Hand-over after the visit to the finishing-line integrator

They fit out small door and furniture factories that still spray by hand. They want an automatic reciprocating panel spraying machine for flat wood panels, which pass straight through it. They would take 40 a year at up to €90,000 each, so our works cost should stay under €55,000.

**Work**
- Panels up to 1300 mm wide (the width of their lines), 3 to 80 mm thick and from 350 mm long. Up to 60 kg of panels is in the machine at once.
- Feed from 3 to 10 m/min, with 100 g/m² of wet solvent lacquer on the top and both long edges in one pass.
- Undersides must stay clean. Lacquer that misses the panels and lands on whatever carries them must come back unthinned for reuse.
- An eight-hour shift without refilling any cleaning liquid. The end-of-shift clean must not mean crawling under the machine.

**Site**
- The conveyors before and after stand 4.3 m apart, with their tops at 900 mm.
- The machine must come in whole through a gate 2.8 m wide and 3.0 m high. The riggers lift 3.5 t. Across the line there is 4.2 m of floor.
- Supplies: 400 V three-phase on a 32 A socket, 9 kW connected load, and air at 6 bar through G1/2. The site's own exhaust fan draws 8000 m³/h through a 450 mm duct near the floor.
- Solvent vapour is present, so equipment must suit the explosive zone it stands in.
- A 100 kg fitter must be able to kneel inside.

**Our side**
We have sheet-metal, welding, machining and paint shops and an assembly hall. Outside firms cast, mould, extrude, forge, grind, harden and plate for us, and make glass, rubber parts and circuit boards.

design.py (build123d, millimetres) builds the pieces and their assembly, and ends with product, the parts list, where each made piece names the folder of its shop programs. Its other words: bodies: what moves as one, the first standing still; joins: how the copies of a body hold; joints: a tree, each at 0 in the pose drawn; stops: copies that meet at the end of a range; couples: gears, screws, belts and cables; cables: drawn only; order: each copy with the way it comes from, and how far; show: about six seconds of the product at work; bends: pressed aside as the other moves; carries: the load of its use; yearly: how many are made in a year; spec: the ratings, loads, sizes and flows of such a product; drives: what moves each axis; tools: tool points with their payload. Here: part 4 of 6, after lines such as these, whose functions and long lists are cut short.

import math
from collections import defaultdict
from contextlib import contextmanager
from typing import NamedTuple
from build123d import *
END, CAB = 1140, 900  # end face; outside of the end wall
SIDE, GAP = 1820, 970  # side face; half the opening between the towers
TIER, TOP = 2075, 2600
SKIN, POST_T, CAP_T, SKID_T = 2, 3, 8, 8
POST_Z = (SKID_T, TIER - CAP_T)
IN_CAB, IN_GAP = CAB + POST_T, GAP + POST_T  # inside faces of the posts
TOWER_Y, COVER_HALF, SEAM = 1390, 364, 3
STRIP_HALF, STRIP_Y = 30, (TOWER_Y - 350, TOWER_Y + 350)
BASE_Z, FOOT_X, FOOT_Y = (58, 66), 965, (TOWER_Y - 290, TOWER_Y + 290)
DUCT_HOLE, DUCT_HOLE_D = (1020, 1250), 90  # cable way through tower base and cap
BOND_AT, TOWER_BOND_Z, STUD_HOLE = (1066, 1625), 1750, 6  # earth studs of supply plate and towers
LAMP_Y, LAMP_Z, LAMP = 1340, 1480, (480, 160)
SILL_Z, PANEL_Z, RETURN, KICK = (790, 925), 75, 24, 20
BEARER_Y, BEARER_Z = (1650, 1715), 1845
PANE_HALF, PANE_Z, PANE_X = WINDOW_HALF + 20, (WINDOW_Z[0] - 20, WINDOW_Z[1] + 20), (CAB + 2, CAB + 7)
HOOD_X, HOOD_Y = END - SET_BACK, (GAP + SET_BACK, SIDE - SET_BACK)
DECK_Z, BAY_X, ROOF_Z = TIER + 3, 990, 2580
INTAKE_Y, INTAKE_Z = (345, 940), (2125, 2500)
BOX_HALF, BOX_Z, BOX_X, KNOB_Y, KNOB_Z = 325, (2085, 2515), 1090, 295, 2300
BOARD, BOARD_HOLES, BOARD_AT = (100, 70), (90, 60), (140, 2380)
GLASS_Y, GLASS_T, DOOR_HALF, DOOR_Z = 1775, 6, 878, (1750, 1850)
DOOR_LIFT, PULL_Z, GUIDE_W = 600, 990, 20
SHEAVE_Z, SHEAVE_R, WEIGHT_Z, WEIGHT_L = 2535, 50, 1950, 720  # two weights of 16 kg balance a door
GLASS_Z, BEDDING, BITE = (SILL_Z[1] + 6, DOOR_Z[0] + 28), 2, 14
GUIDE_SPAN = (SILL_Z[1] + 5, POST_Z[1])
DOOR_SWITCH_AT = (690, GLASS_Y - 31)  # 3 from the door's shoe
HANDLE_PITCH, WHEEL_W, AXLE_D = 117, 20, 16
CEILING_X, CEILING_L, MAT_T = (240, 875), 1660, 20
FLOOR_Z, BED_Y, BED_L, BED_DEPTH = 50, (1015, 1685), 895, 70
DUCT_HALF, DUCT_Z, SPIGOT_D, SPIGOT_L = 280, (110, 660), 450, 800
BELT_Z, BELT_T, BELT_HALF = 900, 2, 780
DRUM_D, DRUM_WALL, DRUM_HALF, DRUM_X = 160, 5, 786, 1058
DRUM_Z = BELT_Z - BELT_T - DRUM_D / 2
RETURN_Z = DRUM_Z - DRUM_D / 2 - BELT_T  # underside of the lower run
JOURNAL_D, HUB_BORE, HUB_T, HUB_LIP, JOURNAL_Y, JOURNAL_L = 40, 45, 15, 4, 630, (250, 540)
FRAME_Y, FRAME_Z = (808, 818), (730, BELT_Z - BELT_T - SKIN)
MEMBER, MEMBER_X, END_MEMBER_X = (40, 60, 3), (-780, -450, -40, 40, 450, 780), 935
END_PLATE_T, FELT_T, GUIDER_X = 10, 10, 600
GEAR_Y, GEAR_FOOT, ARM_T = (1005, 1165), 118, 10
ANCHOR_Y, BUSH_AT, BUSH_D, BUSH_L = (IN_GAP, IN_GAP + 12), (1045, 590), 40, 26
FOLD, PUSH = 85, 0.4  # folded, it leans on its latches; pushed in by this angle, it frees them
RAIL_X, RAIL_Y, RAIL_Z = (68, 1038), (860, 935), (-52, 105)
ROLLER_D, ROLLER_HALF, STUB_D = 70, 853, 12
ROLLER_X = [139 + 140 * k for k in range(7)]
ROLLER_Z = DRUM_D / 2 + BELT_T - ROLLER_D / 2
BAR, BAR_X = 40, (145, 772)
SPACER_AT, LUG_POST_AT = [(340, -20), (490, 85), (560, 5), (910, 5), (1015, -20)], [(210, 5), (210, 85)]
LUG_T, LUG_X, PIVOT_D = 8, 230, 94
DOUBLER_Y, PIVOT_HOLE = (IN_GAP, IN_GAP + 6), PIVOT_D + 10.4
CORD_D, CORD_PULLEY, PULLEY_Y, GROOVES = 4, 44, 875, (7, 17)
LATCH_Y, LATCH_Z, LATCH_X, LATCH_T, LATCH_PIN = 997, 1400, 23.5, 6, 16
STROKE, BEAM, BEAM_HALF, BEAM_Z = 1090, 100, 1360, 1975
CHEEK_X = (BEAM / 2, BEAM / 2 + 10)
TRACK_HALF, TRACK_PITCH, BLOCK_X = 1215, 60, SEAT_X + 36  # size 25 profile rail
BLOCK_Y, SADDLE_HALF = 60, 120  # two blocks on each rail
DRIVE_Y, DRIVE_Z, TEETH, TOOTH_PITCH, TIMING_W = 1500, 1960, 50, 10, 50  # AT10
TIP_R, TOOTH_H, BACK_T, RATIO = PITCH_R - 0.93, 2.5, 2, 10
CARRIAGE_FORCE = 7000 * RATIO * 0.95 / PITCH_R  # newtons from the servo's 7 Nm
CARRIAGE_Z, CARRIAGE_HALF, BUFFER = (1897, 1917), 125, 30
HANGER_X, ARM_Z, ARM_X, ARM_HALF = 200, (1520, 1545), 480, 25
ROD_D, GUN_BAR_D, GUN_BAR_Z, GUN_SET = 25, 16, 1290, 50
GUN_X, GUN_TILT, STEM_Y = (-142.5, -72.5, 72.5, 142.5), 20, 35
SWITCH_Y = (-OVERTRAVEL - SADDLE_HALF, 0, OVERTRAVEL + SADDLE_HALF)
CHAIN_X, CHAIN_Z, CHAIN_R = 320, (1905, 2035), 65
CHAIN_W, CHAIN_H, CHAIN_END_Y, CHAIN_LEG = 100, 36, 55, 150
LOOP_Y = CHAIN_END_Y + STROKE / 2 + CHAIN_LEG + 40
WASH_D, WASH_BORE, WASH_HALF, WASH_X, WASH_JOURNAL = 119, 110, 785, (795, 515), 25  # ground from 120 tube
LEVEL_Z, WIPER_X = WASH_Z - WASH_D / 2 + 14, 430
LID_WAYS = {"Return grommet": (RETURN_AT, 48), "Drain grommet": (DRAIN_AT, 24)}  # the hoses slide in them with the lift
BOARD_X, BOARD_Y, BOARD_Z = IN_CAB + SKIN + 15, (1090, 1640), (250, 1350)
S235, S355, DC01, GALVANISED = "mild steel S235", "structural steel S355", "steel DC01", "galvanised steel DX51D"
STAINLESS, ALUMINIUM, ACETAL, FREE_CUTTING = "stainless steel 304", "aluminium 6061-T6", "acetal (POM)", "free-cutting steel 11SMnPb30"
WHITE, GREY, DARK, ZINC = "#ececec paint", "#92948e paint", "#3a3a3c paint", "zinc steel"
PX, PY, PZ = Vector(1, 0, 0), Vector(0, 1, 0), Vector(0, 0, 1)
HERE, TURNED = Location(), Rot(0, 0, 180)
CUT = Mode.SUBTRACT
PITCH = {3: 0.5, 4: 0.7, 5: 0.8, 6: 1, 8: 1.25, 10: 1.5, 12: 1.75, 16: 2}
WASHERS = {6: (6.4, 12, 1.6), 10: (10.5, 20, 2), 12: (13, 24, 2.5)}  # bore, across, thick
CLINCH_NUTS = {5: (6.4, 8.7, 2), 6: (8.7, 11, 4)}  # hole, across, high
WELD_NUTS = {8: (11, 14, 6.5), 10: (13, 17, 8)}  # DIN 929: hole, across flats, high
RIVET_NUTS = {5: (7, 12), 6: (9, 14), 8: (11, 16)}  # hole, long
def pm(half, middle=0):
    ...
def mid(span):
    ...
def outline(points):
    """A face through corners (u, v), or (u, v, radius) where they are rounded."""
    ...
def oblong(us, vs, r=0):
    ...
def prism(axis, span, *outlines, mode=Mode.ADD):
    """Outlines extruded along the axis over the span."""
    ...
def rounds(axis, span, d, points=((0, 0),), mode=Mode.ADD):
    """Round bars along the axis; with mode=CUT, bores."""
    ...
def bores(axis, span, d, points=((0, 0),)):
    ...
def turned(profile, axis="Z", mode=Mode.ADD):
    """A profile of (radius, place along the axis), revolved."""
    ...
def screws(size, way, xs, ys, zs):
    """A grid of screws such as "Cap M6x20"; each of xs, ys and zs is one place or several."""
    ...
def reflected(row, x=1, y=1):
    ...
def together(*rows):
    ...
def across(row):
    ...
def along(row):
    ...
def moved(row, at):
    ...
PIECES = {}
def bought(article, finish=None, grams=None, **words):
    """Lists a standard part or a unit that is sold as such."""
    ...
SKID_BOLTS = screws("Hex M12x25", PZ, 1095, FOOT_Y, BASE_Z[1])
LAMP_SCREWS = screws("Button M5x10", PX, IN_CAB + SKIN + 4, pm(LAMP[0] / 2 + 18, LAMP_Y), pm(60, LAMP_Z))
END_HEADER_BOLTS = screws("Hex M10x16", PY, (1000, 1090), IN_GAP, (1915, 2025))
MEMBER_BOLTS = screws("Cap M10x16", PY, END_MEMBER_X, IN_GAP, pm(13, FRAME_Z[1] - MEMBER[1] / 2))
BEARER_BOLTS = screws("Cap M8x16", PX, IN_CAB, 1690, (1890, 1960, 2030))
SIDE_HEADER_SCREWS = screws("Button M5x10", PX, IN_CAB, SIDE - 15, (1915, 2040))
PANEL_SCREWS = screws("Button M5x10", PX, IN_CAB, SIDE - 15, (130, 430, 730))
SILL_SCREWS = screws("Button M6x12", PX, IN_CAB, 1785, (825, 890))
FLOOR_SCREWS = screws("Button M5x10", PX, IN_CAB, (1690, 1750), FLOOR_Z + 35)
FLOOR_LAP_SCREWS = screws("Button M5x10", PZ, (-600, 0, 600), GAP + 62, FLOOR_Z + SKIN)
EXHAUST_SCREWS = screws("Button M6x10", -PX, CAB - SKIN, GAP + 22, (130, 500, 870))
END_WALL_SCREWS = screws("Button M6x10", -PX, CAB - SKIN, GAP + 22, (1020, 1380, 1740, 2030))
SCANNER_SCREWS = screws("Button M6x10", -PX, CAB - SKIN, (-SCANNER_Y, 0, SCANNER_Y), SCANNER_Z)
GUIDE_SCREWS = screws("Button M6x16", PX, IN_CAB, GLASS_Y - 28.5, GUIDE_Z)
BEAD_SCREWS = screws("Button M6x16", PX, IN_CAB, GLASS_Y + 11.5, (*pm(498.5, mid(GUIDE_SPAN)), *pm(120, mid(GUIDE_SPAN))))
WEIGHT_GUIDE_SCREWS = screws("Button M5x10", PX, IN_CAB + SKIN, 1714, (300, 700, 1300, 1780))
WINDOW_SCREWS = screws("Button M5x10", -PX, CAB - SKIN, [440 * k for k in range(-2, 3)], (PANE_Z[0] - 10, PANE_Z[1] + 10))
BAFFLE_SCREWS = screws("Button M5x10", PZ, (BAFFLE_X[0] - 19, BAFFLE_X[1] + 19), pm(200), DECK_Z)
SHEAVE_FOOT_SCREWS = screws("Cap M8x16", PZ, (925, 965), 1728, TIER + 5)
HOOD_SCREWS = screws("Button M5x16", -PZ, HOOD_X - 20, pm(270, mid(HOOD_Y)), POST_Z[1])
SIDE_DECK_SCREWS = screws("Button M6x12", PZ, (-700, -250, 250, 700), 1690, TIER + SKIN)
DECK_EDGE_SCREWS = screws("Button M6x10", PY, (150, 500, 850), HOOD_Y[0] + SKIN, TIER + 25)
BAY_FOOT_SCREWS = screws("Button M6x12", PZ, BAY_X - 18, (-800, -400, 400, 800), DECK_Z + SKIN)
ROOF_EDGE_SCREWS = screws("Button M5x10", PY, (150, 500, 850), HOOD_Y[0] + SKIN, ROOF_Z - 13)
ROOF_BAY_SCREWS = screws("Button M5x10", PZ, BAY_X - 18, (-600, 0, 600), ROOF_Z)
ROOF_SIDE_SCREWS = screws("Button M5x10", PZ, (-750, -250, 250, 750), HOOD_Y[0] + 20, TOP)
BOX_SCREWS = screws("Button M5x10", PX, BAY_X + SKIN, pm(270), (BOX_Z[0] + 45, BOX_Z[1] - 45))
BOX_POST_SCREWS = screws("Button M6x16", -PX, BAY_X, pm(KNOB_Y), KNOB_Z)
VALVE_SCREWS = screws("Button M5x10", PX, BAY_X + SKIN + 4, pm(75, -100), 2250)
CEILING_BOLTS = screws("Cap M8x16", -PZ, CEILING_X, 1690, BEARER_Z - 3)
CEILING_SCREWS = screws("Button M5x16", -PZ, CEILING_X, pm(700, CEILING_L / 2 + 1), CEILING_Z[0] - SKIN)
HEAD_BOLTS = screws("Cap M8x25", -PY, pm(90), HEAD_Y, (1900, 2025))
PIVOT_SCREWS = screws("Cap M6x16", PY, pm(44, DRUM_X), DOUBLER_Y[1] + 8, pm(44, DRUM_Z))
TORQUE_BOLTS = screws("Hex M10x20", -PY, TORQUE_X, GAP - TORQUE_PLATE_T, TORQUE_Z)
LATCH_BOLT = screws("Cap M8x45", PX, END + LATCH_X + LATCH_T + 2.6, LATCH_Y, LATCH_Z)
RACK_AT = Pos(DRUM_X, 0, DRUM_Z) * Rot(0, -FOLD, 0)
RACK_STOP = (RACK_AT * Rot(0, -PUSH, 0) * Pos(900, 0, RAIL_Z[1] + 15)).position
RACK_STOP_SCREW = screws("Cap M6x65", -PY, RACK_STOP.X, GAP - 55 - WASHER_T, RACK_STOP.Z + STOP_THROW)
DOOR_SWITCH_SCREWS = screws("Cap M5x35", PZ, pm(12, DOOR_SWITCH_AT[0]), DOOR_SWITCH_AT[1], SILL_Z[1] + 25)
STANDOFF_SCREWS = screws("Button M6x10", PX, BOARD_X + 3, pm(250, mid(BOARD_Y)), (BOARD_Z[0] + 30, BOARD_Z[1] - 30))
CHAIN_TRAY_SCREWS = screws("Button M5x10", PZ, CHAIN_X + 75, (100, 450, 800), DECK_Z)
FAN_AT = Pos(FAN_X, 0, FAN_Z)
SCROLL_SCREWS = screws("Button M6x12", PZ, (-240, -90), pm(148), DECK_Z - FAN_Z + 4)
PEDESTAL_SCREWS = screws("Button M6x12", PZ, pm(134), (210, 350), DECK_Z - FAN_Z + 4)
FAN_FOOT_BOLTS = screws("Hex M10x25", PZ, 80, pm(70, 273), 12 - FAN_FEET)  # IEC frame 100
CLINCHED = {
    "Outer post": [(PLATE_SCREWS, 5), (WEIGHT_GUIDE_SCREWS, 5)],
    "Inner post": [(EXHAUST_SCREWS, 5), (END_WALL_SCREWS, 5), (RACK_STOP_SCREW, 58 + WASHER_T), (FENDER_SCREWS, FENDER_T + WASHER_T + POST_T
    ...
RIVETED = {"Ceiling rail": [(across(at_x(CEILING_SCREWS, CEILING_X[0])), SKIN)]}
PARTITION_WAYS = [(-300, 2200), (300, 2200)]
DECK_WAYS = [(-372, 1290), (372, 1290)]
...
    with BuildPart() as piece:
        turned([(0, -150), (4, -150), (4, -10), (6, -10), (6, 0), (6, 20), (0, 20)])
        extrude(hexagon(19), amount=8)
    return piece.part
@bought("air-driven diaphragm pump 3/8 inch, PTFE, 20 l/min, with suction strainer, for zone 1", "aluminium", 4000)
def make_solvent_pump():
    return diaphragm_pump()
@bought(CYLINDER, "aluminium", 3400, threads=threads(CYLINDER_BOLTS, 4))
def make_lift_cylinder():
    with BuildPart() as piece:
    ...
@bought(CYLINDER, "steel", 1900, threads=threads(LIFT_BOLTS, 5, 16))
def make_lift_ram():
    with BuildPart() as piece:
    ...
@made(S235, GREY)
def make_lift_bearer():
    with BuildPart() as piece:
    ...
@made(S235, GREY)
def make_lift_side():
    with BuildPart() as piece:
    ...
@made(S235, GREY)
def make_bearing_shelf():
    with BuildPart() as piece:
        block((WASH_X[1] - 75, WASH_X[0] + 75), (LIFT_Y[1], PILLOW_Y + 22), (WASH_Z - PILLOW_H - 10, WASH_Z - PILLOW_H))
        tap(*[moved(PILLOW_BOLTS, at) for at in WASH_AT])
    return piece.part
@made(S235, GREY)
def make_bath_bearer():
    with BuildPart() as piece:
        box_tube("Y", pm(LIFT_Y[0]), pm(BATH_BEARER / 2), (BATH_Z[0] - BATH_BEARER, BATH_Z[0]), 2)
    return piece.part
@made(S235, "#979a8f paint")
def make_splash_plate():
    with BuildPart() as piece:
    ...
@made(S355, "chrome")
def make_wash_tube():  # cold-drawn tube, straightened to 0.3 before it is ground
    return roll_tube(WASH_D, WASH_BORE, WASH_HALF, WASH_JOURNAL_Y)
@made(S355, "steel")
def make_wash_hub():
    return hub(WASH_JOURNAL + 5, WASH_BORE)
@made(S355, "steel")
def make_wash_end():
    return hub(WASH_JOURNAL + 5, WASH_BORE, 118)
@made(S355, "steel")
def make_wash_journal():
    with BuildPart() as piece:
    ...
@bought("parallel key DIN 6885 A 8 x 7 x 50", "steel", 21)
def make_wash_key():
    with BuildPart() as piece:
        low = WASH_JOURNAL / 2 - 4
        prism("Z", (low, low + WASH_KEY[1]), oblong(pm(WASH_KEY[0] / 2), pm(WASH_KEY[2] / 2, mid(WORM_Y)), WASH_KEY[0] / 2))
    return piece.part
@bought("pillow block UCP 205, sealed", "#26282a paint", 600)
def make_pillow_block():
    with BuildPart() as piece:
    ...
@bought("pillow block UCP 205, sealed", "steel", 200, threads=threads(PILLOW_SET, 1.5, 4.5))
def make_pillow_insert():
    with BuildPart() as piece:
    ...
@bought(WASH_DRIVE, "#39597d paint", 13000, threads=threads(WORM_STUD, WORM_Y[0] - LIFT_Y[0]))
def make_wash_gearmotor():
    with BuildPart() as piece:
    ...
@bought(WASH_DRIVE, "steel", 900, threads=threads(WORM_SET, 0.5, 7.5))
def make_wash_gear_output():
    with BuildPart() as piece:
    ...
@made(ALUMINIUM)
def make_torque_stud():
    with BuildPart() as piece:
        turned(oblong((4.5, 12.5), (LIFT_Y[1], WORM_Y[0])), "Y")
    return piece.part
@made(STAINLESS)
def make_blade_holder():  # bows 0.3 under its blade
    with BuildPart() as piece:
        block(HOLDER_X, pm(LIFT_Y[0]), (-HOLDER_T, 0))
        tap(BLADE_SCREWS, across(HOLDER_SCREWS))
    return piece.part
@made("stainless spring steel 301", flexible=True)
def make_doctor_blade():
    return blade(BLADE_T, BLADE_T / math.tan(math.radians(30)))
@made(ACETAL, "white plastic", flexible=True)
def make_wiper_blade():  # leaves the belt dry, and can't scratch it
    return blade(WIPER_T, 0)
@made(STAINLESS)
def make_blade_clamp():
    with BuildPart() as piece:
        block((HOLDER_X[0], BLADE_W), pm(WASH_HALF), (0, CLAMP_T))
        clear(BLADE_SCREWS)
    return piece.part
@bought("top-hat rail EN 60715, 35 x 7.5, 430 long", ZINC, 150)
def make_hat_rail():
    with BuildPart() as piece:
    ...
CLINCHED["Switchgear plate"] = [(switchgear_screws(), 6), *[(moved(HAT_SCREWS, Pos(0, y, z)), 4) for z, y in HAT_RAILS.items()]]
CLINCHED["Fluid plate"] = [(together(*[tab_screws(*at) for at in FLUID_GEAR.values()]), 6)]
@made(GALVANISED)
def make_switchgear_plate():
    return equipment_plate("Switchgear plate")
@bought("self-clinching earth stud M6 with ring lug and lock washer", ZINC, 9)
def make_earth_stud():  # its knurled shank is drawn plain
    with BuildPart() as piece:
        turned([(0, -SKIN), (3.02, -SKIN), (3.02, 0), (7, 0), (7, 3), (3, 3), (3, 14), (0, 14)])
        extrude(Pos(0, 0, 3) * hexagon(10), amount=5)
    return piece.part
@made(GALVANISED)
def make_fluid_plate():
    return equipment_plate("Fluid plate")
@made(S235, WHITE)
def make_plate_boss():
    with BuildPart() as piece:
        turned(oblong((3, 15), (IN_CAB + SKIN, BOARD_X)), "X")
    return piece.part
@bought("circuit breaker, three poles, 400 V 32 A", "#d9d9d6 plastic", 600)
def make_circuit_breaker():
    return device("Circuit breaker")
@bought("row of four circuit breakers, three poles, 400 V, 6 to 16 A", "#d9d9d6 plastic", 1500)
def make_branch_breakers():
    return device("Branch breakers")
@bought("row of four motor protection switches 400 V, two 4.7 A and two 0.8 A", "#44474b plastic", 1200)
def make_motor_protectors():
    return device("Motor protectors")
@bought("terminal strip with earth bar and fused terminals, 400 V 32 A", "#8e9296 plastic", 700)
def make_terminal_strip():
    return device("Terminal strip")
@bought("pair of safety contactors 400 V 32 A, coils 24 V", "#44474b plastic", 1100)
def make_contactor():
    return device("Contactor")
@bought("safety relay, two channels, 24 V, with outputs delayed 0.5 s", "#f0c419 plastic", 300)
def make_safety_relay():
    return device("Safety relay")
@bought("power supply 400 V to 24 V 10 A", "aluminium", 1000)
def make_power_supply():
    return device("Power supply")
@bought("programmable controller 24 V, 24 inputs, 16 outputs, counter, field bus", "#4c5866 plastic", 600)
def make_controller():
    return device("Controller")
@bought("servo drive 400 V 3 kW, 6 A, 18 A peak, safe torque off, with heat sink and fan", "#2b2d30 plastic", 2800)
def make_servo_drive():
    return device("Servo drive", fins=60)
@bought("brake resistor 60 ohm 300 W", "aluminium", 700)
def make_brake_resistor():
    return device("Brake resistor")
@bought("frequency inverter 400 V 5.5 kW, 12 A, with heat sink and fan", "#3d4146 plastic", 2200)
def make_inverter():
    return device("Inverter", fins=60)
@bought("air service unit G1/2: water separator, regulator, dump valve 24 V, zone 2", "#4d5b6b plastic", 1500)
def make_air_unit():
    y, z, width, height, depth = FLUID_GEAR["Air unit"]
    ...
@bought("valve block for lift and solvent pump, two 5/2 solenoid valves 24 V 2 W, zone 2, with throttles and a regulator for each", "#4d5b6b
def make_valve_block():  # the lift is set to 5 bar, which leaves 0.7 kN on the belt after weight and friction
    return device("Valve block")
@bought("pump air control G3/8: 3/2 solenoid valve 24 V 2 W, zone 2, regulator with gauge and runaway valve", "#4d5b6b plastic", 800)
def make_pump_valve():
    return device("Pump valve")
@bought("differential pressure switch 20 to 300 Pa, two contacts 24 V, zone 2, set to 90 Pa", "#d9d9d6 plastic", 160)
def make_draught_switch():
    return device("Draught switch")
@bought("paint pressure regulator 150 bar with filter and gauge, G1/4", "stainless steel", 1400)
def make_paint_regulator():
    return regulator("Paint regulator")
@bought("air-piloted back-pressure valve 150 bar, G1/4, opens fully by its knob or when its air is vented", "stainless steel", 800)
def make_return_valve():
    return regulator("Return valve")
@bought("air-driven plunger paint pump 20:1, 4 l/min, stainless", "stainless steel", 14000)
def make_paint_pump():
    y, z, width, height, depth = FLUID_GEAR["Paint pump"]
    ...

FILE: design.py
@bought("stainless pan GN 1/4, 265 x 162 x 65", "stainless steel", 300, material=STAINLESS)
def make_drip_pan():  # under the pump's packing
    with BuildPart() as piece:
        prism("Z", (0, 65), oblong(pm(81), pm(132.5), 20))
        prism("Z", (0.8, 65), oblong(pm(80.2), pm(131.7), 19.2), mode=CUT)
    return piece.part


# ---------------------------------------------------------------- fasteners
STANDARDS = {"Cap": "ISO4762", "Button": "ISO7380", "Hex": "ISO4017", "Set": "ISO4026", "Pan": "ISO7045"}
STANDARDS |= {"Nut": "ISO4032", "Lock nut": "ISO7040", "Washer": "ISO7089", "Nylon washer": "NYLON", "Clinch nut": "CLINCH"}
NUTS = {8: (13, 6.8), 10: (16, 8.4), 12: (18, 10.8), 16: (24, 14.8)}  # across flats, high
HEADS = {  # across, high, key
    "Cap": {5: (8.5, 5, 4), 6: (10, 6, 5), 8: (13, 8, 6), 10: (16, 10, 8)},
    "Button": {5: (9.5, 2.75, 3), 6: (10.5, 3.3, 4)},
    "Hex": {8: (13, 5.3, 0), 10: (16, 6.4, 0), 12: (18, 7.5, 0)},
    "Set": {5: (0, 0, 2.5), 6: (0, 0, 3), 8: (0, 0, 4)},
    "Pan": {3: (5.6, 2.4, 0)},
}


def make_screw(kind, d, length):
    width, high, key = HEADS[kind][d]
    with BuildPart() as piece:
        turned([(0, -length), (0.4 * d, -length), (d / 2, 0.1 * d - length), (d / 2, 0), (0, 0)])
        if kind == "Hex":
            extrude(hexagon(width), amount=high)
        elif kind == "Cap":
            turned([(0, 0), (width / 2, 0), (width / 2, 0.9 * high), (0.45 * width, high), (0, high)])
        elif kind != "Set":
            turned([(0, 0), (width / 2, 0), (width / 2, 0.15 * high), (0.37 * width, high, 0.75 * high), (0, high)])
        if key:
            extrude(Pos(0, 0, high) * hexagon(key), amount=-0.65 * key, mode=CUT)
    return piece.part


def hexagon(flats):
    return outline([tuple(Vector(flats / math.sqrt(3), 0).rotate(Axis.Z, 60 * k))[:2] for k in range(6)])


def make_nut(d):
    flats, high = NUTS[d]
    with BuildPart() as piece:
        extrude(hexagon(flats), amount=high)
        bores("Z", (0, high), d)
    return piece.part


def make_lock_nut(d):
    flats, high = NUTS[d]
    with BuildPart() as piece:
        add(make_nut(d))
        turned([(d / 2, high), (0.47 * flats, high), (0.4 * flats, high + 0.3 * d), (d / 2, high + 0.3 * d)])
    return piece.part


def make_washer(d):
    bore, outside, thick = WASHERS[d]
    with BuildPart() as piece:
        turned(oblong((bore / 2, outside / 2), (0, thick)))
    return piece.part


def make_nylon_washer(d):
    return make_washer(d)


def make_clinch_nut(d):
    hole, outside, high = CLINCH_NUTS[d]
    with BuildPart() as piece:
        turned([(d / 2, -0.9), (hole / 2, -0.9), (hole / 2, 0), (outside / 2, 0), (outside / 2, high), (d / 2, high)])
    return piece.part


def make_weld_nut(d):
    hole, flats, high = WELD_NUTS[d]
    with BuildPart() as piece:
        extrude(hexagon(flats), amount=high)
        rounds("Z", (-0.8, 0), hole - 0.5)
        bores("Z", (-0.8, high), d)
    return piece.part


def make_rivet_nut(d):  # drawn as a plain sleeve, without its flush rim and the bulge behind the wall
    hole, length = RIVET_NUTS[d]
    with BuildPart() as piece:
        turned(oblong((d / 2, hole / 2), (0, length)))
    return piece.part

def standard(kind, d):
    """Lists a nut or washer of this size, and gives its name."""
    name = f"{kind} M{d}"
    if kind in STANDARDS:
        PIECES[name] = {"bought": f"{STANDARDS[kind]} M{d}"}
        return name
    (start, end), finish = ((-0.8, WELD_NUTS[d][2]), WHITE) if kind == "Weld nut" else ((RIVET_NUTS[d][1] - 1.25 * d, RIVET_NUTS[d][1]), ZINC)
    thread = {"male": False, "d": d, "pitch": PITCH[d], "from": (0, 0, start), "to": (0, 0, end)}
    PIECES[name] = {"bought": f"{kind.lower()} M{d}", "material": S235, "finish": finish, "threads": [thread]}
    return name


def grommet(hole, wall, barb=1.2):
    """Its groove begins at z = 0."""
    with BuildPart() as piece:
        r, bore, lip = hole / 2, hole / 2 - 3, hole / 2 + barb
        turned([(bore, -2), (lip, -2), (lip, 0), (r, 0), (r, wall), (lip, wall), (lip, wall + 2), (bore, wall + 2)])
    return piece.part


@bought("GLAND M12")
def make_gland():
    with BuildPart() as piece:
        turned([(0, -8), (6, -8), (6, 5.5), (8.4, 5.5), (8.4, 16), (7.9, 17.2), (6, 22), (0, 22)])
        extrude(hexagon(15), amount=3.5)
        bores("Z", (-8, 22), 6.5)
    return piece.part


@bought("lock nut for a cable gland M12 x 1.5", "black plastic", 1, threads=[{"male": False, "d": 12, "pitch": 1.5, "from": (0, 0, -POST_T), "to": (0, 0, -8)}])
def make_gland_nut():
    with BuildPart() as piece:
        extrude(Pos(0, 0, -8) * hexagon(17), amount=5)
        bores("Z", (-8, 0), 12)
    return piece.part


@bought("cable grommet for a 14 mm hole", "black rubber", 1, material="rubber NBR")
def make_small_grommet():
    return grommet(14, POST_T, 0.8)


@bought("cable grommet for a 40 mm hole", "black rubber", 5, material="rubber NBR")
def make_grommet():
    return grommet(40, 2 * SKIN)


@bought("blind grommet for a 40 mm hole", "black rubber", 7, material="rubber NBR")
def make_blind_grommet():
    with BuildPart() as piece:
        add(make_grommet())
        rounds("Z", (1, 3), 36)
    return piece.part


@bought("cable grommet for a 70 mm hole", "black rubber", 9, material="rubber NBR")
def make_large_grommet():
    return grommet(70, POST_T)


@bought("cable grommet for a 90 mm hole", "black rubber", 18, material="rubber NBR")
def make_duct_grommet():
    return grommet(DUCT_HOLE_D, CAP_T)


@bought("hose grommet for a 48 mm hole, solvent-proof", "black rubber", 6, material="rubber FKM")
def make_return_grommet():
    return grommet(LID_WAYS["Return grommet"][1], SKIN)


@bought("hose grommet for a 24 mm hole, solvent-proof", "black rubber", 3, material="rubber FKM")
def make_drain_grommet():
    return grommet(LID_WAYS["Drain grommet"][1], SKIN, 0.8)


# ---------------------------------------------------------------- putting it together
PLACES, BODIES = defaultdict(list), {"frame": []}
JOINS, JOINTS, STOPS, COUPLES, BENDS, DRIVES, TOOLS, CABLES, ORDER = [], [], [], [], [], [], [], [], []
for nuts, name in ((CLINCHED, "Outer post"), (CLINCHED, "Inner post"), (CLINCHED, "Sheave bracket"), (RIVETED, "Chassis side")):
    nuts[f"{name} left"] = [(reflected(row, y=-1), grip) for row, grip in nuts[name]]
BENCH = [(ORDER, HERE, "frame")]  # where steps are noted, the frame of reference and the body in hand


@contextmanager
def within(at=HERE, body=None, steps=None):
    old_steps, old_at, old_body = BENCH[-1]
    BENCH.append((old_steps if steps is None else steps, old_at * at, body or old_body))
    yield
    BENCH.pop()


def spot(*point):
    return [round(v, 4) for v in (BENCH[-1][1] * Pos(*point)).position]


def heading(way):
    return [round(a - b, 4) for a, b in zip(spot(way), spot(0, 0, 0))]


def put(names, path):
    """A step of the order. path: the move or moves that would take the copies out again."""
    if path == "wound":
        how = {"in_place": "wound"}
    elif isinstance(path, Vector):
        how = {"from": heading(path.normalized()), "travel": round(path.length, 1)}
    else:
        how = {"path": [heading(move) for move in path]} if path else {}
    BENCH[-1][0].append({"put": names, **how})


@contextmanager
def aside(name, path):
    """A group that is built on the bench and then put in."""
    steps = []
    with within(steps=steps):
        yield
    BENCH[-1][0].append({"group": name, "steps": steps})
    put(["@" + name], path)


def copy(name, at=HERE, body=None):
    PLACES[name].append(BENCH[-1][1] * at)
    BODIES.setdefault(body or BENCH[-1][2], []).append(label := f"{name}-{len(PLACES[name])}")
    return label


def fit(name, path=None, at=HERE, body=None):
    label = copy(name, at, body)
    if name not in CLINCHED | RIVETED:
        put([label], path)
        return label
    with aside(f"{label} with nuts", path), within(at):
        put([label], None)
        for row, grip in CLINCHED.get(name, ()):
            how, kind = ("weld", "Weld nut") if row.d in WELD_NUTS else ("press", "Clinch nut")
            join(how, label, *put_nuts(kind, row, grip, -1, 6))  # a clinch nut holds by the sheet that flows into its undercut
        for row, grip in RIVETED.get(name, ()):
            join("crimp", label, *put_nuts("Rivet nut", row, grip, -1, -20))
    return label


def put_nuts(kind, row, grip, sense, travel=20):
    """Nuts that sit this far under the row's heads. sense: 1 if they stand toward the heads, -1 if away from them."""
    name = standard(kind, row.d)
    return [label for way, seats in by_way(row) for label in fit_all(name, way * sense * travel, [Plane(p - way * grip, z_dir=way * sense).location for p in seats])]


def by_way(row):
    """The row's places, gathered by the way that the heads look."""
    ways = dict.fromkeys(tuple(round(v, 9) + 0 for v in way) for _, way in row.spots)
    return [(Vector(way), [p for p, w in row.spots if (w - Vector(way)).length < 0.01]) for way in ways]


def fit_all(name, path, places):
    put(labels := [copy(name, at) for at in places], path)
    return labels


def fit_unit(fixed, moving, body, path, at=HERE):
    """The fixed and the moving part of a bought unit."""
    put(labels := [copy(fixed, at), copy(moving, at, body)], path)
    return labels


def fasten(*rows, then=(), washer=None):
    """Drives the screws. then: their further moves to the open, where they sit in a closed place."""
    # Set screws, and all screws on carriage, drives, fans and axles, go in with medium thread-locker; so do those on plastic, at 2 Nm.
    labels = []
    for row in rows:
        name = f"{row.kind} screw M{row.d}x{row.length}"
        PIECES[name] = {"bought": f"{STANDARDS[row.kind]} M{row.d}x{row.length}", "finish": ZINC}
        for way, seats in by_way(row):
            places, out = [Plane(p, z_dir=way).location for p in seats], way * (row.length + 4)
            path = [out, *then] if then else out
            if washer:
                fit_all(standard(washer, row.d), path, [at * Pos(0, 0, -WASHERS[row.d][2]) for at in places])
            labels += fit_all(name, path, places)
    return labels


def lock(body, row, *then):
    """A set screw that fixes a hub on its shaft."""
    with within(body=body):
        fasten(row, then=then)


def join(kind, first, *others):
    JOINS.extend([first, other, kind] for other in others)


def earth(sheet, at, way, travel=20):
    """An earth stud in this sheet, which stands out that way from the point."""
    join("press", sheet, fit("Earth stud", way * travel, Plane(at, z_dir=way).location))


def joint(name, kind, at, axis, on=None, **words):
    """A joint and the body that it moves share their name."""
    JOINTS.append({"name": name, "type": kind, "on": on or BENCH[-1][2], "moves": name, "at": spot(*at), "axis": heading(axis), **words})


def stop(name, at, *between):
    STOPS.append({"joint": name, "at": at, "between": between})


def couple(follows, drive, *between, **words):
    COUPLES.append({"follows": follows, "drive": drive, **({"between": between} if between else {}), **words})


def twin(x=None, y=None, z=None):
    """Takes a piece that is symmetric about the given plane to its mirrored place at -y."""
    return Pos(2 * x, 0, 0) * TURNED if x is not None else Pos(0, -2 * y, 0) if y is not None else Pos(0, 0, 2 * z) * Rot(180, 0, 0)


def hand(side, **symmetry):
    return HERE if side > 0 else twin(**symmetry)


def handed(name, side):
    return name if side > 0 else name + " left"


def out_of_tower(way, shift=170):
    """From beside a post to the middle of a tower, and out where its cover goes."""
    return [PY * way * shift, PX * 350]


def in_towers(*rows):
    """Screws that are driven from inside the outer posts of one side."""
    for x in (1, -1):
        fasten(*[reflected(row, x=x) for row in rows], then=[PX * x * 10, -PY * 190, PX * x * 300])


ENDS = {"infeed": HERE, "outfeed": TURNED}
SIDES = {"rear": HERE, "front": TURNED}
FLUID_AT = twin(y=mid(BOARD_Y))
DRUM_PULLEYS, LAGGINGS, DRUM_JOURNALS, END_MEMBERS, RACK_SIDES, BRUSHES, GUNS = {}, {}, {}, {}, {}, {}, defaultdict(list)


def welded_roll(kind, journals, half, start, at):
    """A hub and an end are welded on each journal; the tube is shrunk on the hub and welded to the end."""
    shell, shafts = fit(f"{kind} tube", None, at), []
    for journal, turn in zip(journals, (HERE, TURNED)):
        with within(at * turn), aside(f"{shell} end {len(shafts) + 1}", PY * (half - start + 30)):
            shafts.append(fit(journal, None, Pos(0, start, 0)))
            hubs = fit(f"{kind} hub", -PY * 40, Pos(0, start + 8, 0)), fit(f"{kind} end", PY * 420, Pos(0, half + HUB_LIP - HUB_T, 0))
            join("weld", shafts[-1], *hubs)
        join("press", shell, hubs[0])
        join("weld", shell, hubs[1])
    return shell, shafts


def build_conveyor():
    rear = fit("Conveyor side")
    members = [fit("Bed member", -PY * 100, Pos(x, 0, 0)) for x in MEMBER_X]
    bars = [fit("Backing bar", -PY * 100, Pos(-x, 0, RETURN_Z + BELT_T + FELT_T + MEMBER[1] - FRAME_Z[1])) for x in (*WASH_X, WIPER_X)]
    front = fit("Conveyor side", -PY * 100, twin(y=mid(FRAME_Y)))
    join("weld", rear, *members, *bars)
    join("weld", front, *members, *bars)
    for end, at in ENDS.items():
        with within(at):
            END_MEMBERS[end] = fit("End member", PZ * 100, Pos(END_MEMBER_X, 0, 0))
            join("weld", END_MEMBERS[end], rear, front)
            for side in (1, -1):
                join("weld", END_MEMBERS[end], fit("Member end", PY * side * 50, hand(side, x=END_MEMBER_X)))
                join("weld", rear if (side > 0) == (end == "infeed") else front, fit("Take up lug", PY * side * 50, hand(side, z=DRUM_Z - 10)))
    for bar, x in zip(bars, (*WASH_X, WIPER_X)):
        join("glue", bar, fit("Backing felt", -PZ * 50, Pos(-x, 0, 0)))
    for k, side in enumerate((1, -1)):
        with within(hand(side, z=RUN_Z)):
            nips = {f"guider roller {2 * k + n + 1}": at for n, at in enumerate(NIP_AT)}
            put([copy("Belt guider"), *[copy("Guider roller", at, name) for name, at in nips.items()]], -PZ * side * 150)
            for name, at in nips.items():
                with within(at):
                    joint(name, "hinge", (0, -NIP_L / 2, 0), PY)
    fasten(across(GUIDER_BOLTS))
    for end, at in ENDS.items():
        with within(at):
            drum = f"{end} drum"
            fit("Slider bed", PZ * 50)
            fasten(BED_SCREWS)
            joint(drum, "hinge", (DRUM_X, 0, DRUM_Z), PY * (1 if end == "infeed" else -1))
            with within(body=drum), aside(drum, PX * 250):
                shell, (_, DRUM_JOURNALS[end]) = welded_roll("Drum", ("Short journal", "Long journal"), DRUM_HALF, JOURNAL_Y, DRUM_AT)
                LAGGINGS[end] = fit("Drum lagging", PY * 1700, DRUM_AT)
                join("glue", shell, LAGGINGS[end])
            for turn in (HERE, TURNED):
                with within(DRUM_AT * turn):
                    for flip in (HERE, Rot(0, 180, 0)):
                        fit("Nut bar", (flip * Pos(PZ * 120)).position, flip)
                    fit_unit("Flange housing", "Flange insert", drum, PY * 380)
                    fasten(FLANGE_BOLTS, washer="Washer")
                    lock(drum, INSERT_SET)
            put_nuts("Nut", across(TAKE_UP_SCREW), 40, 1)
            fasten(across(TAKE_UP_SCREW))
            with within(DRUM_AT * TURNED, drum):
                DRUM_PULLEYS[end] = fit("Drum pulley", PY * 320, Pos(0, PULLEY_Y, 0))
                fasten(PULLEY_SET)
    belt = fit("Conveyor belt", "wound")  # drawn in open and spliced on the frame
    couple("infeed drum", "outfeed drum", LAGGINGS["infeed"], LAGGINGS["outfeed"], belt=belt)


def build_tower(end, side):
    """Stitch-welded, coated, and pushed on over the drum's journal."""
    shift = hand(side, y=TOWER_Y)
    with aside(f"{end} tower {1 + (side < 0)}", PY * side * 400):
        base = fit("Tower base", None, hand(side, z=mid(BASE_Z)))
        inner, outer = fit(handed("Inner post", side), -PY * side * 100), fit(handed("Outer post", side), PY * side * 250)
        join("weld", inner, fit("Pivot doubler", PY * side * 60, hand(side, z=DRUM_Z)))
        wall = fit("Tower wall", PZ * 2100, hand(side, y=LAMP_Y))
        strips = [fit("Cover strip", PZ * 2100, Pos(0, side * y - STRIP_Y[0], 0)) for y in STRIP_Y]
        cap = fit("Tower cap", PZ * 50, hand(side, z=TIER - CAP_T / 2))
        for post, strip in zip((inner, outer), strips):
            join("weld", post, base, wall, strip, cap)
        join("weld", base, wall)
        if end == "infeed":
            join("weld", wall, *fit_all("Plate boss", PX * 300, [Pos(0, side * p.Y, p.Z) for p, _ in STANDOFF_SCREWS.spots]))
        join("snap", outer, fit("Small grommet", PX * 20, Plane((CAB, side * SWITCH_WAY[0], SWITCH_WAY[1]), z_dir=PX).location))
        low, high = [Plane((x, side * GAP, z), z_dir=PY * side * way).location for (x, z), way in zip(POST_WAYS, (1, -1))]
        join("snap", inner, fit("Blind grommet" if (end, side) == ("infeed", 1) else "Grommet", -PY * side * 20, low))
        earth(wall, (IN_CAB + SKIN, side * LAMP_Y, TOWER_BOND_Z), PX)
        fit("Gland", -PY * side * 20, high)
        fit("Gland nut", out_of_tower(side), high)
        for plate, z, way in ((base, BASE_Z[0], -PZ), (cap, POST_Z[1], PZ)):
            join("snap", plate, fit("Duct grommet", way * 20, Pos(DUCT_HOLE[0], side * DUCT_HOLE[1], z)))
        fit_all(standard("Nut", 16), -PZ * 70, [Plane((FOOT_X, side * y, BASE_Z[0]), z_dir=-PZ).location for y in FOOT_Y])
        fit_all("Foot", -PZ * 130, [Pos(FOOT_X, side * y, 0) for y in FOOT_Y])
        with aside(f"{end} skid {1 + (side < 0)}", -PZ * 60):
            join("weld", fit("Skid", None, shift), *fit_all("Skid boss", PZ * 50, [Pos(p.X, side * p.Y, 0) for p, _ in SKID_BOLTS.spots]))
        fasten(reflected(SKID_BOLTS, y=side))
        fit("Lamp", PX * 300, hand(side, y=LAMP_Y))
        fasten(reflected(LAMP_SCREWS, y=side))
    fasten(reflected(MEMBER_BOLTS, y=side), then=out_of_tower(side))


def build_end(end):
    with aside(f"{end} header", PX * 300):
        header = fit("End header")
        for side in (1, -1):
            join("weld", header, fit("Header end", PY * side * 40, hand(side, y=GAP - END_PLATE_T / 2)))
    for side in (1, -1):
        fasten(reflected(END_HEADER_BOLTS, y=side), then=out_of_tower(side))
    with aside(f"{end} wall", [-PX * 150, PZ * 1200]):
        wall, gasket = fit("End wall"), fit("Window gasket", PX * 30)
        join("glue", gasket, wall, fit("End window", PX * 30))
        for at in (HERE, twin(z=mid(PANE_Z))):
            join("glue", fit("Window strip", PX * 30, at), fit("Window bead", PX * 30, at))
        fasten(WINDOW_SCREWS)
        if end == "infeed":
            fit("Scanner bar", PX * 80)
            fasten(SCANNER_SCREWS)
    fasten(across(END_WALL_SCREWS))


def build_exhaust():
    walls = []
    for at in SIDES.values():
        with within(at):
            with aside(f"exhaust wall {len(walls) + 1}", PZ * 2200):
                walls.append(fit("Exhaust wall"))
                join("weld", walls[-1], fit("Wall tube", PY * 60))
            fasten(along(EXHAUST_SCREWS))
    with aside("exhaust duct", PX * 1500):
        halves = fit("Duct outlet"), fit("Duct half", -PX * 50, TURNED)
        join("weld", halves[0], halves[1], fit("Exhaust spigot", PX * 50, Pos(DUCT_HALF, 0, mid(DUCT_Z))))
    cover = fit("Cable cover", [PZ * 60, PX * 600])
    for wall in walls:
        join("weld", wall, *halves, cover)


def build_side():
    wall = f"Exhaust wall-{len(PLACES['Sill']) + 1}"
    fit("Exhaust floor", PY * 900)
    fasten(FLOOR_LAP_SCREWS)
    in_towers(FLOOR_SCREWS)
    with aside(f"{wall} sill", PY * 200):
        sill = fit("Sill")
        join("weld", sill, fit("Sill tube", -PY * 100))
    in_towers(SILL_SCREWS)
    for x in pm(BED_L / 2 + 1):
        with within(Pos(x, 0, 0)):
            basket = fit("Filter basket", [PZ * (BED_DEPTH + 8), PY * 900])
            join("rests", basket, wall, sill)
            join("rests", fit("Exhaust mat", [PZ * 150, PY * 900]), basket)
            join("rests", fit("Grating", [PZ * 50, PY * 900]), basket)
    fit("Side bearer", PY * 250)
    in_towers(BEARER_BOLTS)
    with aside(f"{sill} panel", PY * 60):
        join("weld", fit("Side panel"), fit("Kick strip", -PZ * 30))
    in_towers(PANEL_SCREWS)


def build_ceiling():
    for end, at in ENDS.items():
        with within(at):
            rails = [fit("Ceiling rail", PY * 3600, Pos(x, 0, 0)) for x in CEILING_X]
            fasten(across(CEILING_BOLTS), then=[-PZ * 60])
            for side in (1, -1):
                join("glue", rails[1], fit("Ceiling seal", [-PX * 20, PZ * 300], hand(side, z=BEARER_Z + 1.5)))
            BRUSHES[end] = fit("Slot brush", PZ * 300)
            join("glue", rails[0], BRUSHES[end])
            for side in (1, -1):
                shift = hand(side, y=1 + CEILING_L / 2)
                with aside(f"{end} ceiling {1 + (side < 0)}", [-PZ * 80, PY * side * 2000]):
                    panel = fit("Ceiling panel", None, shift)
                    join("rests", fit("Ceiling mat", PZ * 50, shift), panel)
                fasten(reflected(CEILING_SCREWS, y=side))


def build_reciprocator():
    with aside("reciprocator", PZ * 700):
        fit("Beam")
        for at in ENDS.values():
            with within(at):
                rail, *blocks = copy("Guide rail"), *[copy("Guide block", hand(side, z=BEAM_Z) * Pos(0, BLOCK_Y, 0), "carriage") for side in (1, -1)]
                put([rail, *blocks], PX * 60)
                for covered in (False, True):
                    fasten(TRACK_SCREWS._replace(spots=[(p, way) for p, way in TRACK_SCREWS.spots if (abs(p.Y) <= SADDLE_HALF) == covered]))
                BENCH[-1][0][-1]["aside"] = dict.fromkeys(blocks, heading(PY * 5 * TRACK_PITCH))  # the blocks are run off the middle screws
        stops = []
        for at in SIDES.values():
            with within(at):
                stops.append(fit("End stop", -PZ * 50))
                fasten(END_STOP_BOLTS)
        fit_all("Carriage switch", PZ * 30, [Pos(0, y, 0) for y in SWITCH_Y])  # home and overtravel
        fasten(SENSOR_SCREWS)
        for cheek_name, at in zip(("Drive cheek", "Idler cheek"), SIDES.values()):
            with within(at):
                with aside(f"{cheek_name} pair", PY * 250):
                    head = fit("Beam head")
                    for x in (0, -2 * mid(CHEEK_X)):
                        join("weld", head, plate := fit(cheek_name, -PY * 50, Pos(x, 0, 0)))
                        if cheek_name == "Idler cheek":
                            join("weld", plate, fit("Tension lug", PX * (-50 if x else 50), DRIVE_AT * Rot(0, 180 * bool(x), 0)))
                fasten(along(CHEEK_BOLTS))
        with within(DRIVE_AT):
            joint("drive pulley", "hinge", (0, 0, 0), PX)
            joint("servo rotor", "hinge", (0, 0, 0), PX)
            pulley = fit("Drive pulley", PZ * 200, body="drive pulley")
            put(gearbox := [copy("Reducer case"), copy("Reducer output", body="drive pulley"), copy("Reducer input", body="servo rotor")], -PX * 120)
            for z in (0, 1):
                fasten(REDUCER_BOLTS._replace(spots=REDUCER_BOLTS.spots[z::2]), then=[PZ * (2 * z - 1) * 150])
            with within(body="drive pulley"):
                fit("Shaft washer", PX * 60)
                fasten(SHAFT_END_BOLT)
            servo = fit_unit("Servo motor", "Servo rotor", "servo rotor", -PX * 80)
            fasten(SERVO_BOLTS)
            lock("servo rotor", HUB_SET, PZ * 40)
        with within(TURNED * DRIVE_AT):
            joint("idler pulley", "hinge", (0, 0, 0), -PX)
            with aside("idler", [-PY * 45, PZ * 200]):
                idler = fit("Idler pulley", body="idler pulley")
                axle = fit("Idler axle", PX * 150)
                for way, turn in ((PX, HERE), (-PX, TURNED)):
                    race, cone = copy("Idler race", at := turn * Plane((15, 0, 0), z_dir=PX).location, "idler pulley"), copy("Idler cone", at)
                    put([race, cone], way * 90)
                    join("press", idler, race)
                    join("press", axle, cone)
                    fit("Idler spacer", way * 90, turn)
            fasten(TENSION_SCREWS)
        joint("carriage", "slide", (0, 0, BEAM_Z), PY, range=pm(STROKE))
        with within(body="carriage"):
            for at in ENDS.values():
                with within(at):
                    fit("Saddle", PX * 50)
                    fasten(SADDLE_HOLES)
            fit("Carriage plate", -PZ * 100)
            fasten(along(SADDLE_BOLTS))
            buffers = [fit_all("Buffer", PY * way * 20, [Plane((x, way * CARRIAGE_HALF, mid(CARRIAGE_Z)), z_dir=PY * way).location for x in pm(20)]) for way in (1, -1)]
            clamp = fit("Belt clamp", -PZ * 50)
            belt = fit("Timing belt", "wound", body="frame")  # threaded round the pulleys
            fit("Clamp strap", -PZ * 50)
            fasten(CLAMP_BOLTS)
            with aside("tow arm", PZ * 200):
                earth(fit("Tow arm"), (TOW_X, CHAIN_END_Y, TOW_BOND_Z), PX)
                fit_chain_end(1)
            fasten(TOW_SCREWS)
            for end, at in ENDS.items():
                with within(at):
                    with aside(f"{end} hanger", -PZ * 50):
                        BENDS.append([BRUSHES[end], hanger := fit("Hanger")])
                        for z, way in ((ARM_Z[1], -PZ), (CARRIAGE_Z[0], PZ)):
                            join("press", hanger, *fit_all("Dowel", way * 20, [Pos(*at, z - DOWEL[1] / 2) for at in DOWELS]))
                    fasten(HANGER_BOLTS)
        with aside("grease trough", -PZ * 400):
            fit("Trough strap")
            for at in SIDES.values():
                fit("Trough half", PZ * 50, at)
            fasten(across(STRAP_SCREWS))
        fasten(across(TROUGH_SCREWS))
    fit_all("Head shim", PZ * 250, SIDES.values())
    fasten(across(HEAD_BOLTS))
    for at, pair, end_stop in zip((STROKE, -STROKE), buffers, stops):
        stop("carriage", at, pair[0], end_stop)
    couple("drive pulley", "carriage", pulley, clamp, belt=belt, ratio=360 / (TEETH * TOOTH_PITCH))
    couple("idler pulley", "drive pulley", idler, pulley, belt=belt)
    couple("servo rotor", "drive pulley", gearbox[2], gearbox[1], ratio=RATIO, unit=True)
    DRIVES.append({"joint": "carriage", "by": servo, "rated": round(CARRIAGE_FORCE), "peak": round(3 * CARRIAGE_FORCE), "speed": 3000 / 60 / RATIO * TEETH * TOOTH_PITCH, "brake": True})


def fit_chain_end(k):
    with within(CHAIN_END_AT[k]):
        fit("Chain end", PZ * 20)
        fasten(CHAIN_END_SCREWS[k])


def lay_energy_chain():
    """The tray lies on the ceiling until the deck's screws draw it up."""
    with aside("chain tray", [PX * 130, PZ * 400]):
        fit("Chain tray")
        fit_chain_end(0)
    fit("Energy chain", PZ * 300, Pos(CHAIN_X, LOOP_Y, mid(CHAIN_Z)), "chain bend")
    joint("chain bend", "slide", (CHAIN_X, LOOP_Y, CHAIN_Z[0]), PY, range=pm(STROKE / 2), lifts_off=True)
    couple("chain bend", "carriage", cable=True, ratio=0.5)


def build_gun_arm(end):
    height = f"{end} gun height"
    with within(body="carriage"), aside(f"{end} arm", [-PZ * 30, PY * 2000]):
        arm = fit("Gun arm")
        with within(Pos(ARM_X, 0, 0), height):
            rod = fit("Height rod", -PZ * 150)
            collars = []
            for z, way in ((ARM_Z[1] + GUN_SET, PZ * 40), (ARM_Z[0] - GUN_SET - 16, -PZ * 230)):
                with within(Pos(0, 0, z)):
                    collars.append(fit("Collar", way))
                    fasten(COLLAR_SET)
            bar = fit("Gun bar", PX * 220, Pos(0, 0, GUN_BAR_Z))
            fasten(BAR_SET)
            for k, x in sorted(enumerate(GUN_X), key=lambda gun: abs(gun[1])):
                gun, outward = f"{end} gun {k + 1}", PX * math.copysign(160, x)
                fit("Gun spacer", outward, Pos(x - math.copysign((GUN_X[3] - GUN_X[2]) / 2, x), 0, GUN_BAR_Z))
                with within(Pos(x, 0, GUN_BAR_Z) * Rot(0, 0, 180 * (k % 2)) * Rot(-GUN_TILT, 0, 0), gun):
                    clamp = fit("Swivel clamp", outward * (-1) ** k)
                    fasten(SWIVEL_BOLT)
                    nozzle = fit("Spray gun", -PZ * 50, Pos(0, STEM_Y, 0))
                    fasten(STEM_SET)
                    GUNS[end].append((x, gun, BENCH[-1][1] * Pos(0, STEM_Y, 0)))
                    joint(gun, "hinge", (0, 0, 0), PX, on=height, holds_by=[clamp, bar])
                    TOOLS.append({"on": nozzle, "at": spot(0, STEM_Y, -158), "payload_kg": 0.5})  # full hoses and recoil
            with within(Pos(0, 0, GUN_BAR_Z)):
                for way in (PX, -PX):
                    fit("Wide washer", way * 20, Plane(way * GUN_BAR_HALF, z_dir=way).location)
                fasten(along(GUN_BAR_SCREW))
        fasten(ARM_CLAMP_BOLT)
    with within(body="carriage"):
        fasten(ARM_BOLTS)
    joint(height, "slide", (ARM_X, 0, mid(ARM_Z)), PZ, on="carriage", range=pm(GUN_SET), holds_by=[arm, rod])
    for at, collar in zip(pm(GUN_SET), collars):
        stop(height, at, collar, arm)


def wheel_on_bush(name, piece, at, bolt=AXLE_BOLT):
    with within(at):
        joint(name, "hinge", (0, WHEEL_W / 2 + 0.5, 0), PY)
        wheel = fit(piece, PY * 30, Pos(0, WHEEL_W / 2 + 0.5, 0), name)
        fit("Axle bush", PY * 30)
        fasten(bolt)
    return wheel


def build_door(side_name):
    door, sill = f"{side_name} door", f"Sill-{len(PLACES['Door glass']) + 1}"
    for way in (1, -1):
        fit("Door guide", PY * 150, Pos(-(2 * CAB - GUIDE_W) * (way < 0), 0, 0))
    in_towers(GUIDE_SCREWS)
    fit("Safety switch", PZ * 40, Pos(*DOOR_SWITCH_AT, SILL_Z[1]))
    fasten(DOOR_SWITCH_SCREWS)
    with within(body=door), aside(door, PY * 100):
        glass = fit("Door glass")
        beds = fit("Glazing channel", PZ * 40, Pos(0, 0, sum(GLASS_Z)) * Rot(0, 180, 0)), fit("Glazing channel", -PZ * 40)
        fit_all("Glass bush", PY * 20, [Pos(p.X, GLASS_Y, p.Z) for p, _ in GLASS_BOLTS.spots])
        rail, shoe = fit("Door rail", PZ * 40), fit("Door shoe", -PZ * 40)
        fasten(GLASS_BOLTS)
        for bed, bar in zip(beds, (rail, shoe)):
            join("glue", bed, glass, bar)
        eyes = fit_all("Rope eye", PZ * 20, [Pos(x, GLASS_Y, DOOR_Z[1]) for x in pm(ROPE_X)])
        with within(DOOR_HANDLE_AT):
            fit("Handle", PZ * 20)
            fasten(PULL_SCREWS, washer="Nylon washer")
    for way in (1, -1):
        fit("Door bead", PY * 60, HERE if way > 0 else Pos(0, 0, 2 * mid(GUIDE_SPAN)) * Rot(0, 180, 0))
    in_towers(BEAD_SCREWS)
    with aside(f"{side_name} header", PY * 60):
        join("weld", fit("Side header"), fit("Header trim", -PZ * 30))
    in_towers(SIDE_HEADER_SCREWS)
    joint(door, "slide", (0, GLASS_Y, DOOR_Z[0]), PZ, range=(0, DOOR_LIFT))
    stop(door, 0, shoe, sill)
    for k, way in enumerate((1, -1)):
        with aside(f"{side_name} sheave {k + 1}", PZ * 100):
            bracket = fit(handed("Sheave bracket", way), None, HERE if way > 0 else TURNED)
            wheel_on_bush(f"{side_name} sheave {k + 1}", "Sheave", Pos(-2 * CAB * (way < 0), 0, 0) * SHEAVE_AT)
        fasten(reflected(SHEAVE_FOOT_SCREWS, x=way))
        weight, x = f"{side_name} weight {k + 1}", way * (CAB + SHEAVE_R)
        with within(Pos(x, GLASS_Y, WEIGHT_Z), weight), aside(weight, [-PY * 110, PX * way * 80, -PY * 100, PX * way * 250]):
            fit("Sash weight")
            fit("Rope eye", PZ * 20)
        fit(handed("Weight guide", way), [PX * way * 20, -PY * 105, PX * way * 350], HERE if way > 0 else TURNED)
        fasten(reflected(WEIGHT_GUIDE_SCREWS, x=way), then=[-PY * 60, PX * way * 300])
        joint(weight, "cord", (x, GLASS_Y, POST_Z[1]), -PZ, range=(0, DOOR_LIFT))
        couple(weight, door, cable=True, ratio=1)
        rope = [(door, (way * ROPE_X, GLASS_Y, DOOR_Z[1] + 33), PZ), ("frame", (way * ROPE_X, GLASS_Y, SHEAVE_Z), PZ), ("frame", (way * CAB, GLASS_Y, SHEAVE_Z + SHEAVE_R), PX * way), *[("frame", (x, GLASS_Y, z), -PZ) for z in (SHEAVE_Z, POST_Z[1])], (weight, (x, GLASS_Y, WEIGHT_Z + 33), -PZ)]
        CABLES.append({"d": 3, "finish": "steel", "through": [[body, spot(*point), heading(toward)] for body, point, toward in rope]})
    stop(door, DOOR_LIFT, rail, bracket)


def build_side_deck(side_name):
    with aside(f"{side_name} deck", PZ * 100):
        deck = fit("Side deck")
        join("snap", deck, *fit_all("Large grommet", PZ * 20, [Pos(*way, TIER) for way in DECK_WAYS]))
        join("snap", deck, *fit_all("Large grommet", PY * 20, [Plane((x, HOOD_Y[0], z), z_dir=PY).location for x, z in PARTITION_WAYS]))
    fasten(SIDE_DECK_SCREWS)

def build_bay(end):
    with aside(f"{end} deck", PZ * 600):
        join("weld", deck := fit("Fan deck"), fit("Deck bearer", PZ * 60))
        join("snap", deck, fit("Large grommet", PZ * 20, Pos(*CHAIN_WAY, TIER)))
        fit("Fan baffle", -PZ * 50)
        fasten(BAFFLE_SCREWS)
    fasten(across(DECK_EDGE_SCREWS))
    if end == "infeed":
        fasten(CHAIN_TRAY_SCREWS)
    with within(FAN_AT):
        fan = f"{end} fan"
        joint(fan, "hinge", (0, 0, 0), PY)
        fit("Fan pedestal", PZ * 500)
        fasten(PEDESTAL_SCREWS)
        put(unit := [copy("Fan motor"), copy("Fan wheel", body=fan), copy("Fan scroll")], PZ * 600)
        for x in (1, -1):
            fasten(reflected(FAN_FOOT_BOLTS, x=x), then=[PX * x * 100])
        fasten(SCROLL_SCREWS)
        DRIVES.append({"joint": fan, "by": unit[:2], "rated": 14.8, "peak": 30, "speed": 1420 * 6})
    with aside(f"{end} bay wall", PZ * 600):
        wall = fit("Bay wall")
        join("glue", wall, *fit_all("Intake gasket", PX * 20, [HERE, twin(y=mid(INTAKE_Y))]))
        with aside(f"{end} valve box", PX * 50):
            box = fit("Valve box")
            places = [Pos(BAY_X, *at) * Rot(0, 90, 0) for at in BOARD_SPOTS]
            join("press", box, *fit_all("Board standoff", -PX * 20, places))
            fit("Valve board", PX * 120, Plane((BAY_X + 10, *BOARD_AT), x_dir=PY, z_dir=PX).location)
            fasten(together(*[screws("Pan M3x6", PX, BAY_X + 11.6, *at) for at in BOARD_SPOTS]))
            fit("Valve island", PX * 120)
            fasten(VALVE_SCREWS)
            fit_all("Box post", PX * 120, [Plane((BAY_X + SKIN, y, KNOB_Z), z_dir=PX).location for y in pm(KNOB_Y)])
            fasten(BOX_POST_SCREWS)
        fasten(BOX_SCREWS)
        join("snap", box, *fit_all("Grommet", -PX * 20, [Plane((BAY_X - SKIN, *way), z_dir=PX).location for way in BOX_WAYS]))
        fit("Box lid", PX * 40)
        fit_all("Lid knob", PX * 20, [Plane((BOX_X, y, KNOB_Z), x_dir=PY, z_dir=PX).location for y in pm(KNOB_Y)])
    fasten(BAY_FOOT_SCREWS)
    fit("Bay roof", PZ * 100)
    fasten(ROOF_BAY_SCREWS, across(ROOF_EDGE_SCREWS))


def build_hood(side_name):
    with aside(f"{side_name} hood", PZ * 600):
        top_side = fit("Top side")
        corners = fit("Top corner", PX * 50), fit("Top corner", -PX * 50, Pos(0, 2 * mid(HOOD_Y), 0) * TURNED)
        for corner, x in zip(corners, (0, -2 * CAB - 4)):
            join("weld", fit("Hood cleat", -PY * 60, Pos(x, 0, 0)), corner, top_side)
        for corner, way in zip(corners, (1, -1)):
            join("weld", corner, fit("Hinge pin", -PY * 20, Pos(way * (HOOD_X - 4), HOOD_Y[0], mid(INTAKE_Z))))
        roof = fit("Side roof", PZ * 30)
        join("weld", roof, top_side, *corners)
    for x in (1, -1):
        fasten(reflected(HOOD_SCREWS, x=x), then=[PX * x * 300])
    fasten(ROOF_SIDE_SCREWS)


def build_rack(end):
    """Its lugs go on over the drum's journals before the towers do."""
    rack = f"{end} rack"
    names, rails, lugs, pulleys = [f"{end} roller {k + 1}" for k in range(len(ROLLER_X))], [], [], []
    with within(RACK_AT, rack):
        stubs = []
        for side in (1, -1):
            with aside(f"{rack} rail {len(rails) + 1}", PY * side * 400):
                rails.append(fit(handed("Rack rail", side)))
                lugs.append(fit("Rack lug", PY * side * 30, hand(side, y=RAIL_Y[1] + LUG_T / 2)))
                join("weld", rails[-1], lugs[-1], fit("Rail cap", PX * 30, hand(side, x=RAIL_X[1] + 1)))
                cones = []
                for name, x in zip(names, ROLLER_X):
                    race, cone = fit_unit("Roller race", "Roller cone", name, -PY * side * 20, Pos(x, side * RACE_Y, ROLLER_Z) * Rot(0, 0, 90 - 90 * side))
                    join("press", rails[-1], race)
                    cones.append(cone)
                with within(hand(side, y=mid(RAIL_Y)) * RACK_HANDLE_AT):
                    fit("Handle", PZ * 20)
                    fasten(HANDLE_SCREWS)
                for places, path in ((LUG_POST_AT, [PX * 40, PY * side * 100]), (SPACER_AT, PY * side * 100)):
                    fit_all("Guard post", path, [Plane((x, side * WEB_Y, z), z_dir=PY * side).location for x, z in places])
                fasten(reflected(SPACER_SCREWS, y=side), reflected(LUG_SCREWS, y=side))
            if side > 0:
                for name, x in zip(names, ROLLER_X):
                    joint(name, "hinge", (x, 0, ROLLER_Z), PY)
                    with within(Pos(x, 0, ROLLER_Z), name), aside(name, -PY * 100):
                        tube = fit("Roller tube")
                        idle = fit("Roller idle end", PY * 30, Pos(0, ROLLER_HALF - 6, 0))
                        stubs.append(fit("Roller end", -PY * 30, TURNED * Pos(0, ROLLER_HALF - 6, 0)))
                        join("weld", tube, idle, stubs[-1])
                for x in BAR_X:
                    with within(Pos(x, 0, 0)), aside(f"{rack} bar {BAR_X.index(x) + 1}", -PZ * 80):
                        join("weld", fit("Rack bar"), fit("Bar end", PY * 20), fit("Bar end", -PY * 20, TURNED))
            else:
                for cone, stub in zip(cones, stubs):
                    join("press", cone, stub)
            fasten(reflected(BAR_BOLTS, y=side), then=[PX * 125, PY * side * 100])
        for name, x in zip(names, ROLLER_X):
            with within(Pos(x, 0, ROLLER_Z) * Rot(180, 0, 0), name):
                pulleys.append(fit("Roller pulley", PY * 90, Pos(0, PULLEY_Y, 0)))
                fasten(ROLLER_SET)
        for k, x in enumerate(ROLLER_X[:-1]):
            belt = fit("Roller belt", "wound", Pos(x, -PULLEY_Y - GROOVES[(k + 1) % 2], ROLLER_Z))  # round belts are stretched over their pulleys
            couple(names[k + 1], names[k], pulleys[k + 1], pulleys[k], belt=belt)
        for side in (1, -1):
            fit("Rail guard", PY * side * 30, hand(side, y=RAIL_Y[1] + SKIN / 2))
        fasten(across(GUARD_SCREWS))
        belt = fit("Rack drive belt", "wound", Pos(0, -PULLEY_Y - GROOVES[0], 0) * Rot(0, -math.degrees(math.atan2(ROLLER_Z, ROLLER_X[0])), 0))
        couple(names[0], f"{end} drum", pulleys[0], DRUM_PULLEYS[end], belt=belt)
    RACK_SIDES[end] = rails, lugs


def hang_rack(end):
    """Stops, pivots and latches. Two people swing the rack, with 210 N on each handle."""
    rack, latches, (rails, lugs) = f"{end} rack", [f"{end} latch {k}" for k in (1, 2)], RACK_SIDES[end]
    bumpers = []
    for side, latch in zip((1, -1), latches):
        between_rollers = [-PY * side * 200, PX.rotate(Axis.Y, 90 - FOLD) * 400]
        bumpers.append(fit("Rack stop", between_rollers, Pos(RACK_STOP.X, GAP - 55 if side > 0 else -GAP, RACK_STOP.Z)))
        fasten(reflected(RACK_STOP_SCREW, y=side), then=between_rollers, washer="Washer")
        pivot = fit("Rack pivot", out_of_tower(side, 260), DRUM_AT * Rot(0, 0, 90 - 90 * side))
        fasten(reflected(PIVOT_SCREWS, y=side), then=out_of_tower(side, 220))
        if side > 0:
            join("press", pivot, fit("Pivot plug", out_of_tower(side), Pos(DRUM_X, DOUBLER_Y[1] + 8, DRUM_Z)))
        with within(hand(side, y=LATCH_Y) * LATCH_AT):
            post = fit("Latch post", PX * 40)
            pin = fit("Latch pin", PX * 20, Plane((LATCH_X - 10, 0, LATCH_PIN), z_dir=PX).location)
            join("press", post, pin)
            plate = fit("Latch", PX * 20, hand(side, x=LATCH_X + LATCH_T / 2), latch)
            spring = fit("Wave washer", PX * 20, Plane((LATCH_X + LATCH_T + 0.05, 0, 0), z_dir=PX).location)
            fit("Wide washer", PX * 20, Plane((LATCH_X + LATCH_T + 0.6, 0, 0), z_dir=PX).location)
            joint(latch, "hinge", (LATCH_X, 0, 0), -PX * side, range=(0, 90), holds_by=[spring, plate], after={rack: -PUSH})
            for angle in (0, 90):
                stop(latch, angle, plate, pin)
        fasten(reflected(LATCH_BOLT, y=side))
        fit(standard("Lock nut", 8), [-PX * 20, *out_of_tower(side)], Plane((END - POST_T, side * LATCH_Y, LATCH_Z), z_dir=-PX).location)
    joint(rack, "hinge", (DRUM_X, 0, DRUM_Z), PY, range=(-PUSH, FOLD), after=dict.fromkeys(latches, 90))
    stop(rack, -PUSH, rails[0], bumpers[0])
    stop(rack, FOLD, lugs[0], END_MEMBERS[end])


def build_drum_end(end):
    """Gearmotor or encoder on the long journal, inside a tower."""
    drum = f"{end} drum"
    with within(DRUM_AT * TURNED):
        join("press", DRUM_JOURNALS[end], fit("Drum key", PZ * 30, body=drum))
    with within(DRUM_AT):
        if end == "outfeed":
            unit = fit_unit("Belt gearmotor", "Belt gear output", drum, [-PY * 200, PX * 350], twin(y=mid(GEAR_Y)))
            DRIVES.append({"joint": drum, "by": unit, "rated": 560, "peak": 840, "speed": 140})
        else:
            fit_unit("Encoder", "Encoder hub", drum, [-PY * 200, PX * 350], twin(y=mid(GEAR_Y)))
        lock(drum, moved(HOLLOW_SHAFT_SET if end == "outfeed" else ENCODER_SET, twin(y=mid(GEAR_Y))), -PZ * 150, -PY * 150, PX * 300)
    way_out = [-PY * 8, -PZ * 20, -PY * 150, PX * 300]
    if end == "outfeed":
        fit("Torque anchor", out_of_tower(-1))
        with aside("torque arm", way_out):
            arm, at = fit("Torque arm", None, DRUM_AT), Pos(BUSH_AT[0], -ANCHOR_Y[1] - BUSH_L, BUSH_AT[1])
            put(bush := [copy("Torque bush", at), copy("Torque sleeve", at)], PY * 40)
            join("press", arm, bush[0])
        fasten(BUSH_BOLT, then=[-PY * 80, PX * 300], washer="Washer")
    else:
        fit("Encoder bracket", way_out, DRUM_AT)
    fasten(moved(reflected(GEAR_FOOT_BOLTS if end == "outfeed" else TETHER_SCREWS, y=-1), DRUM_AT), then=[-PY * 20, PX * 300])
    fit("Torque plate", PY * 30)
    fasten(reflected(TORQUE_BOLTS, y=-1))
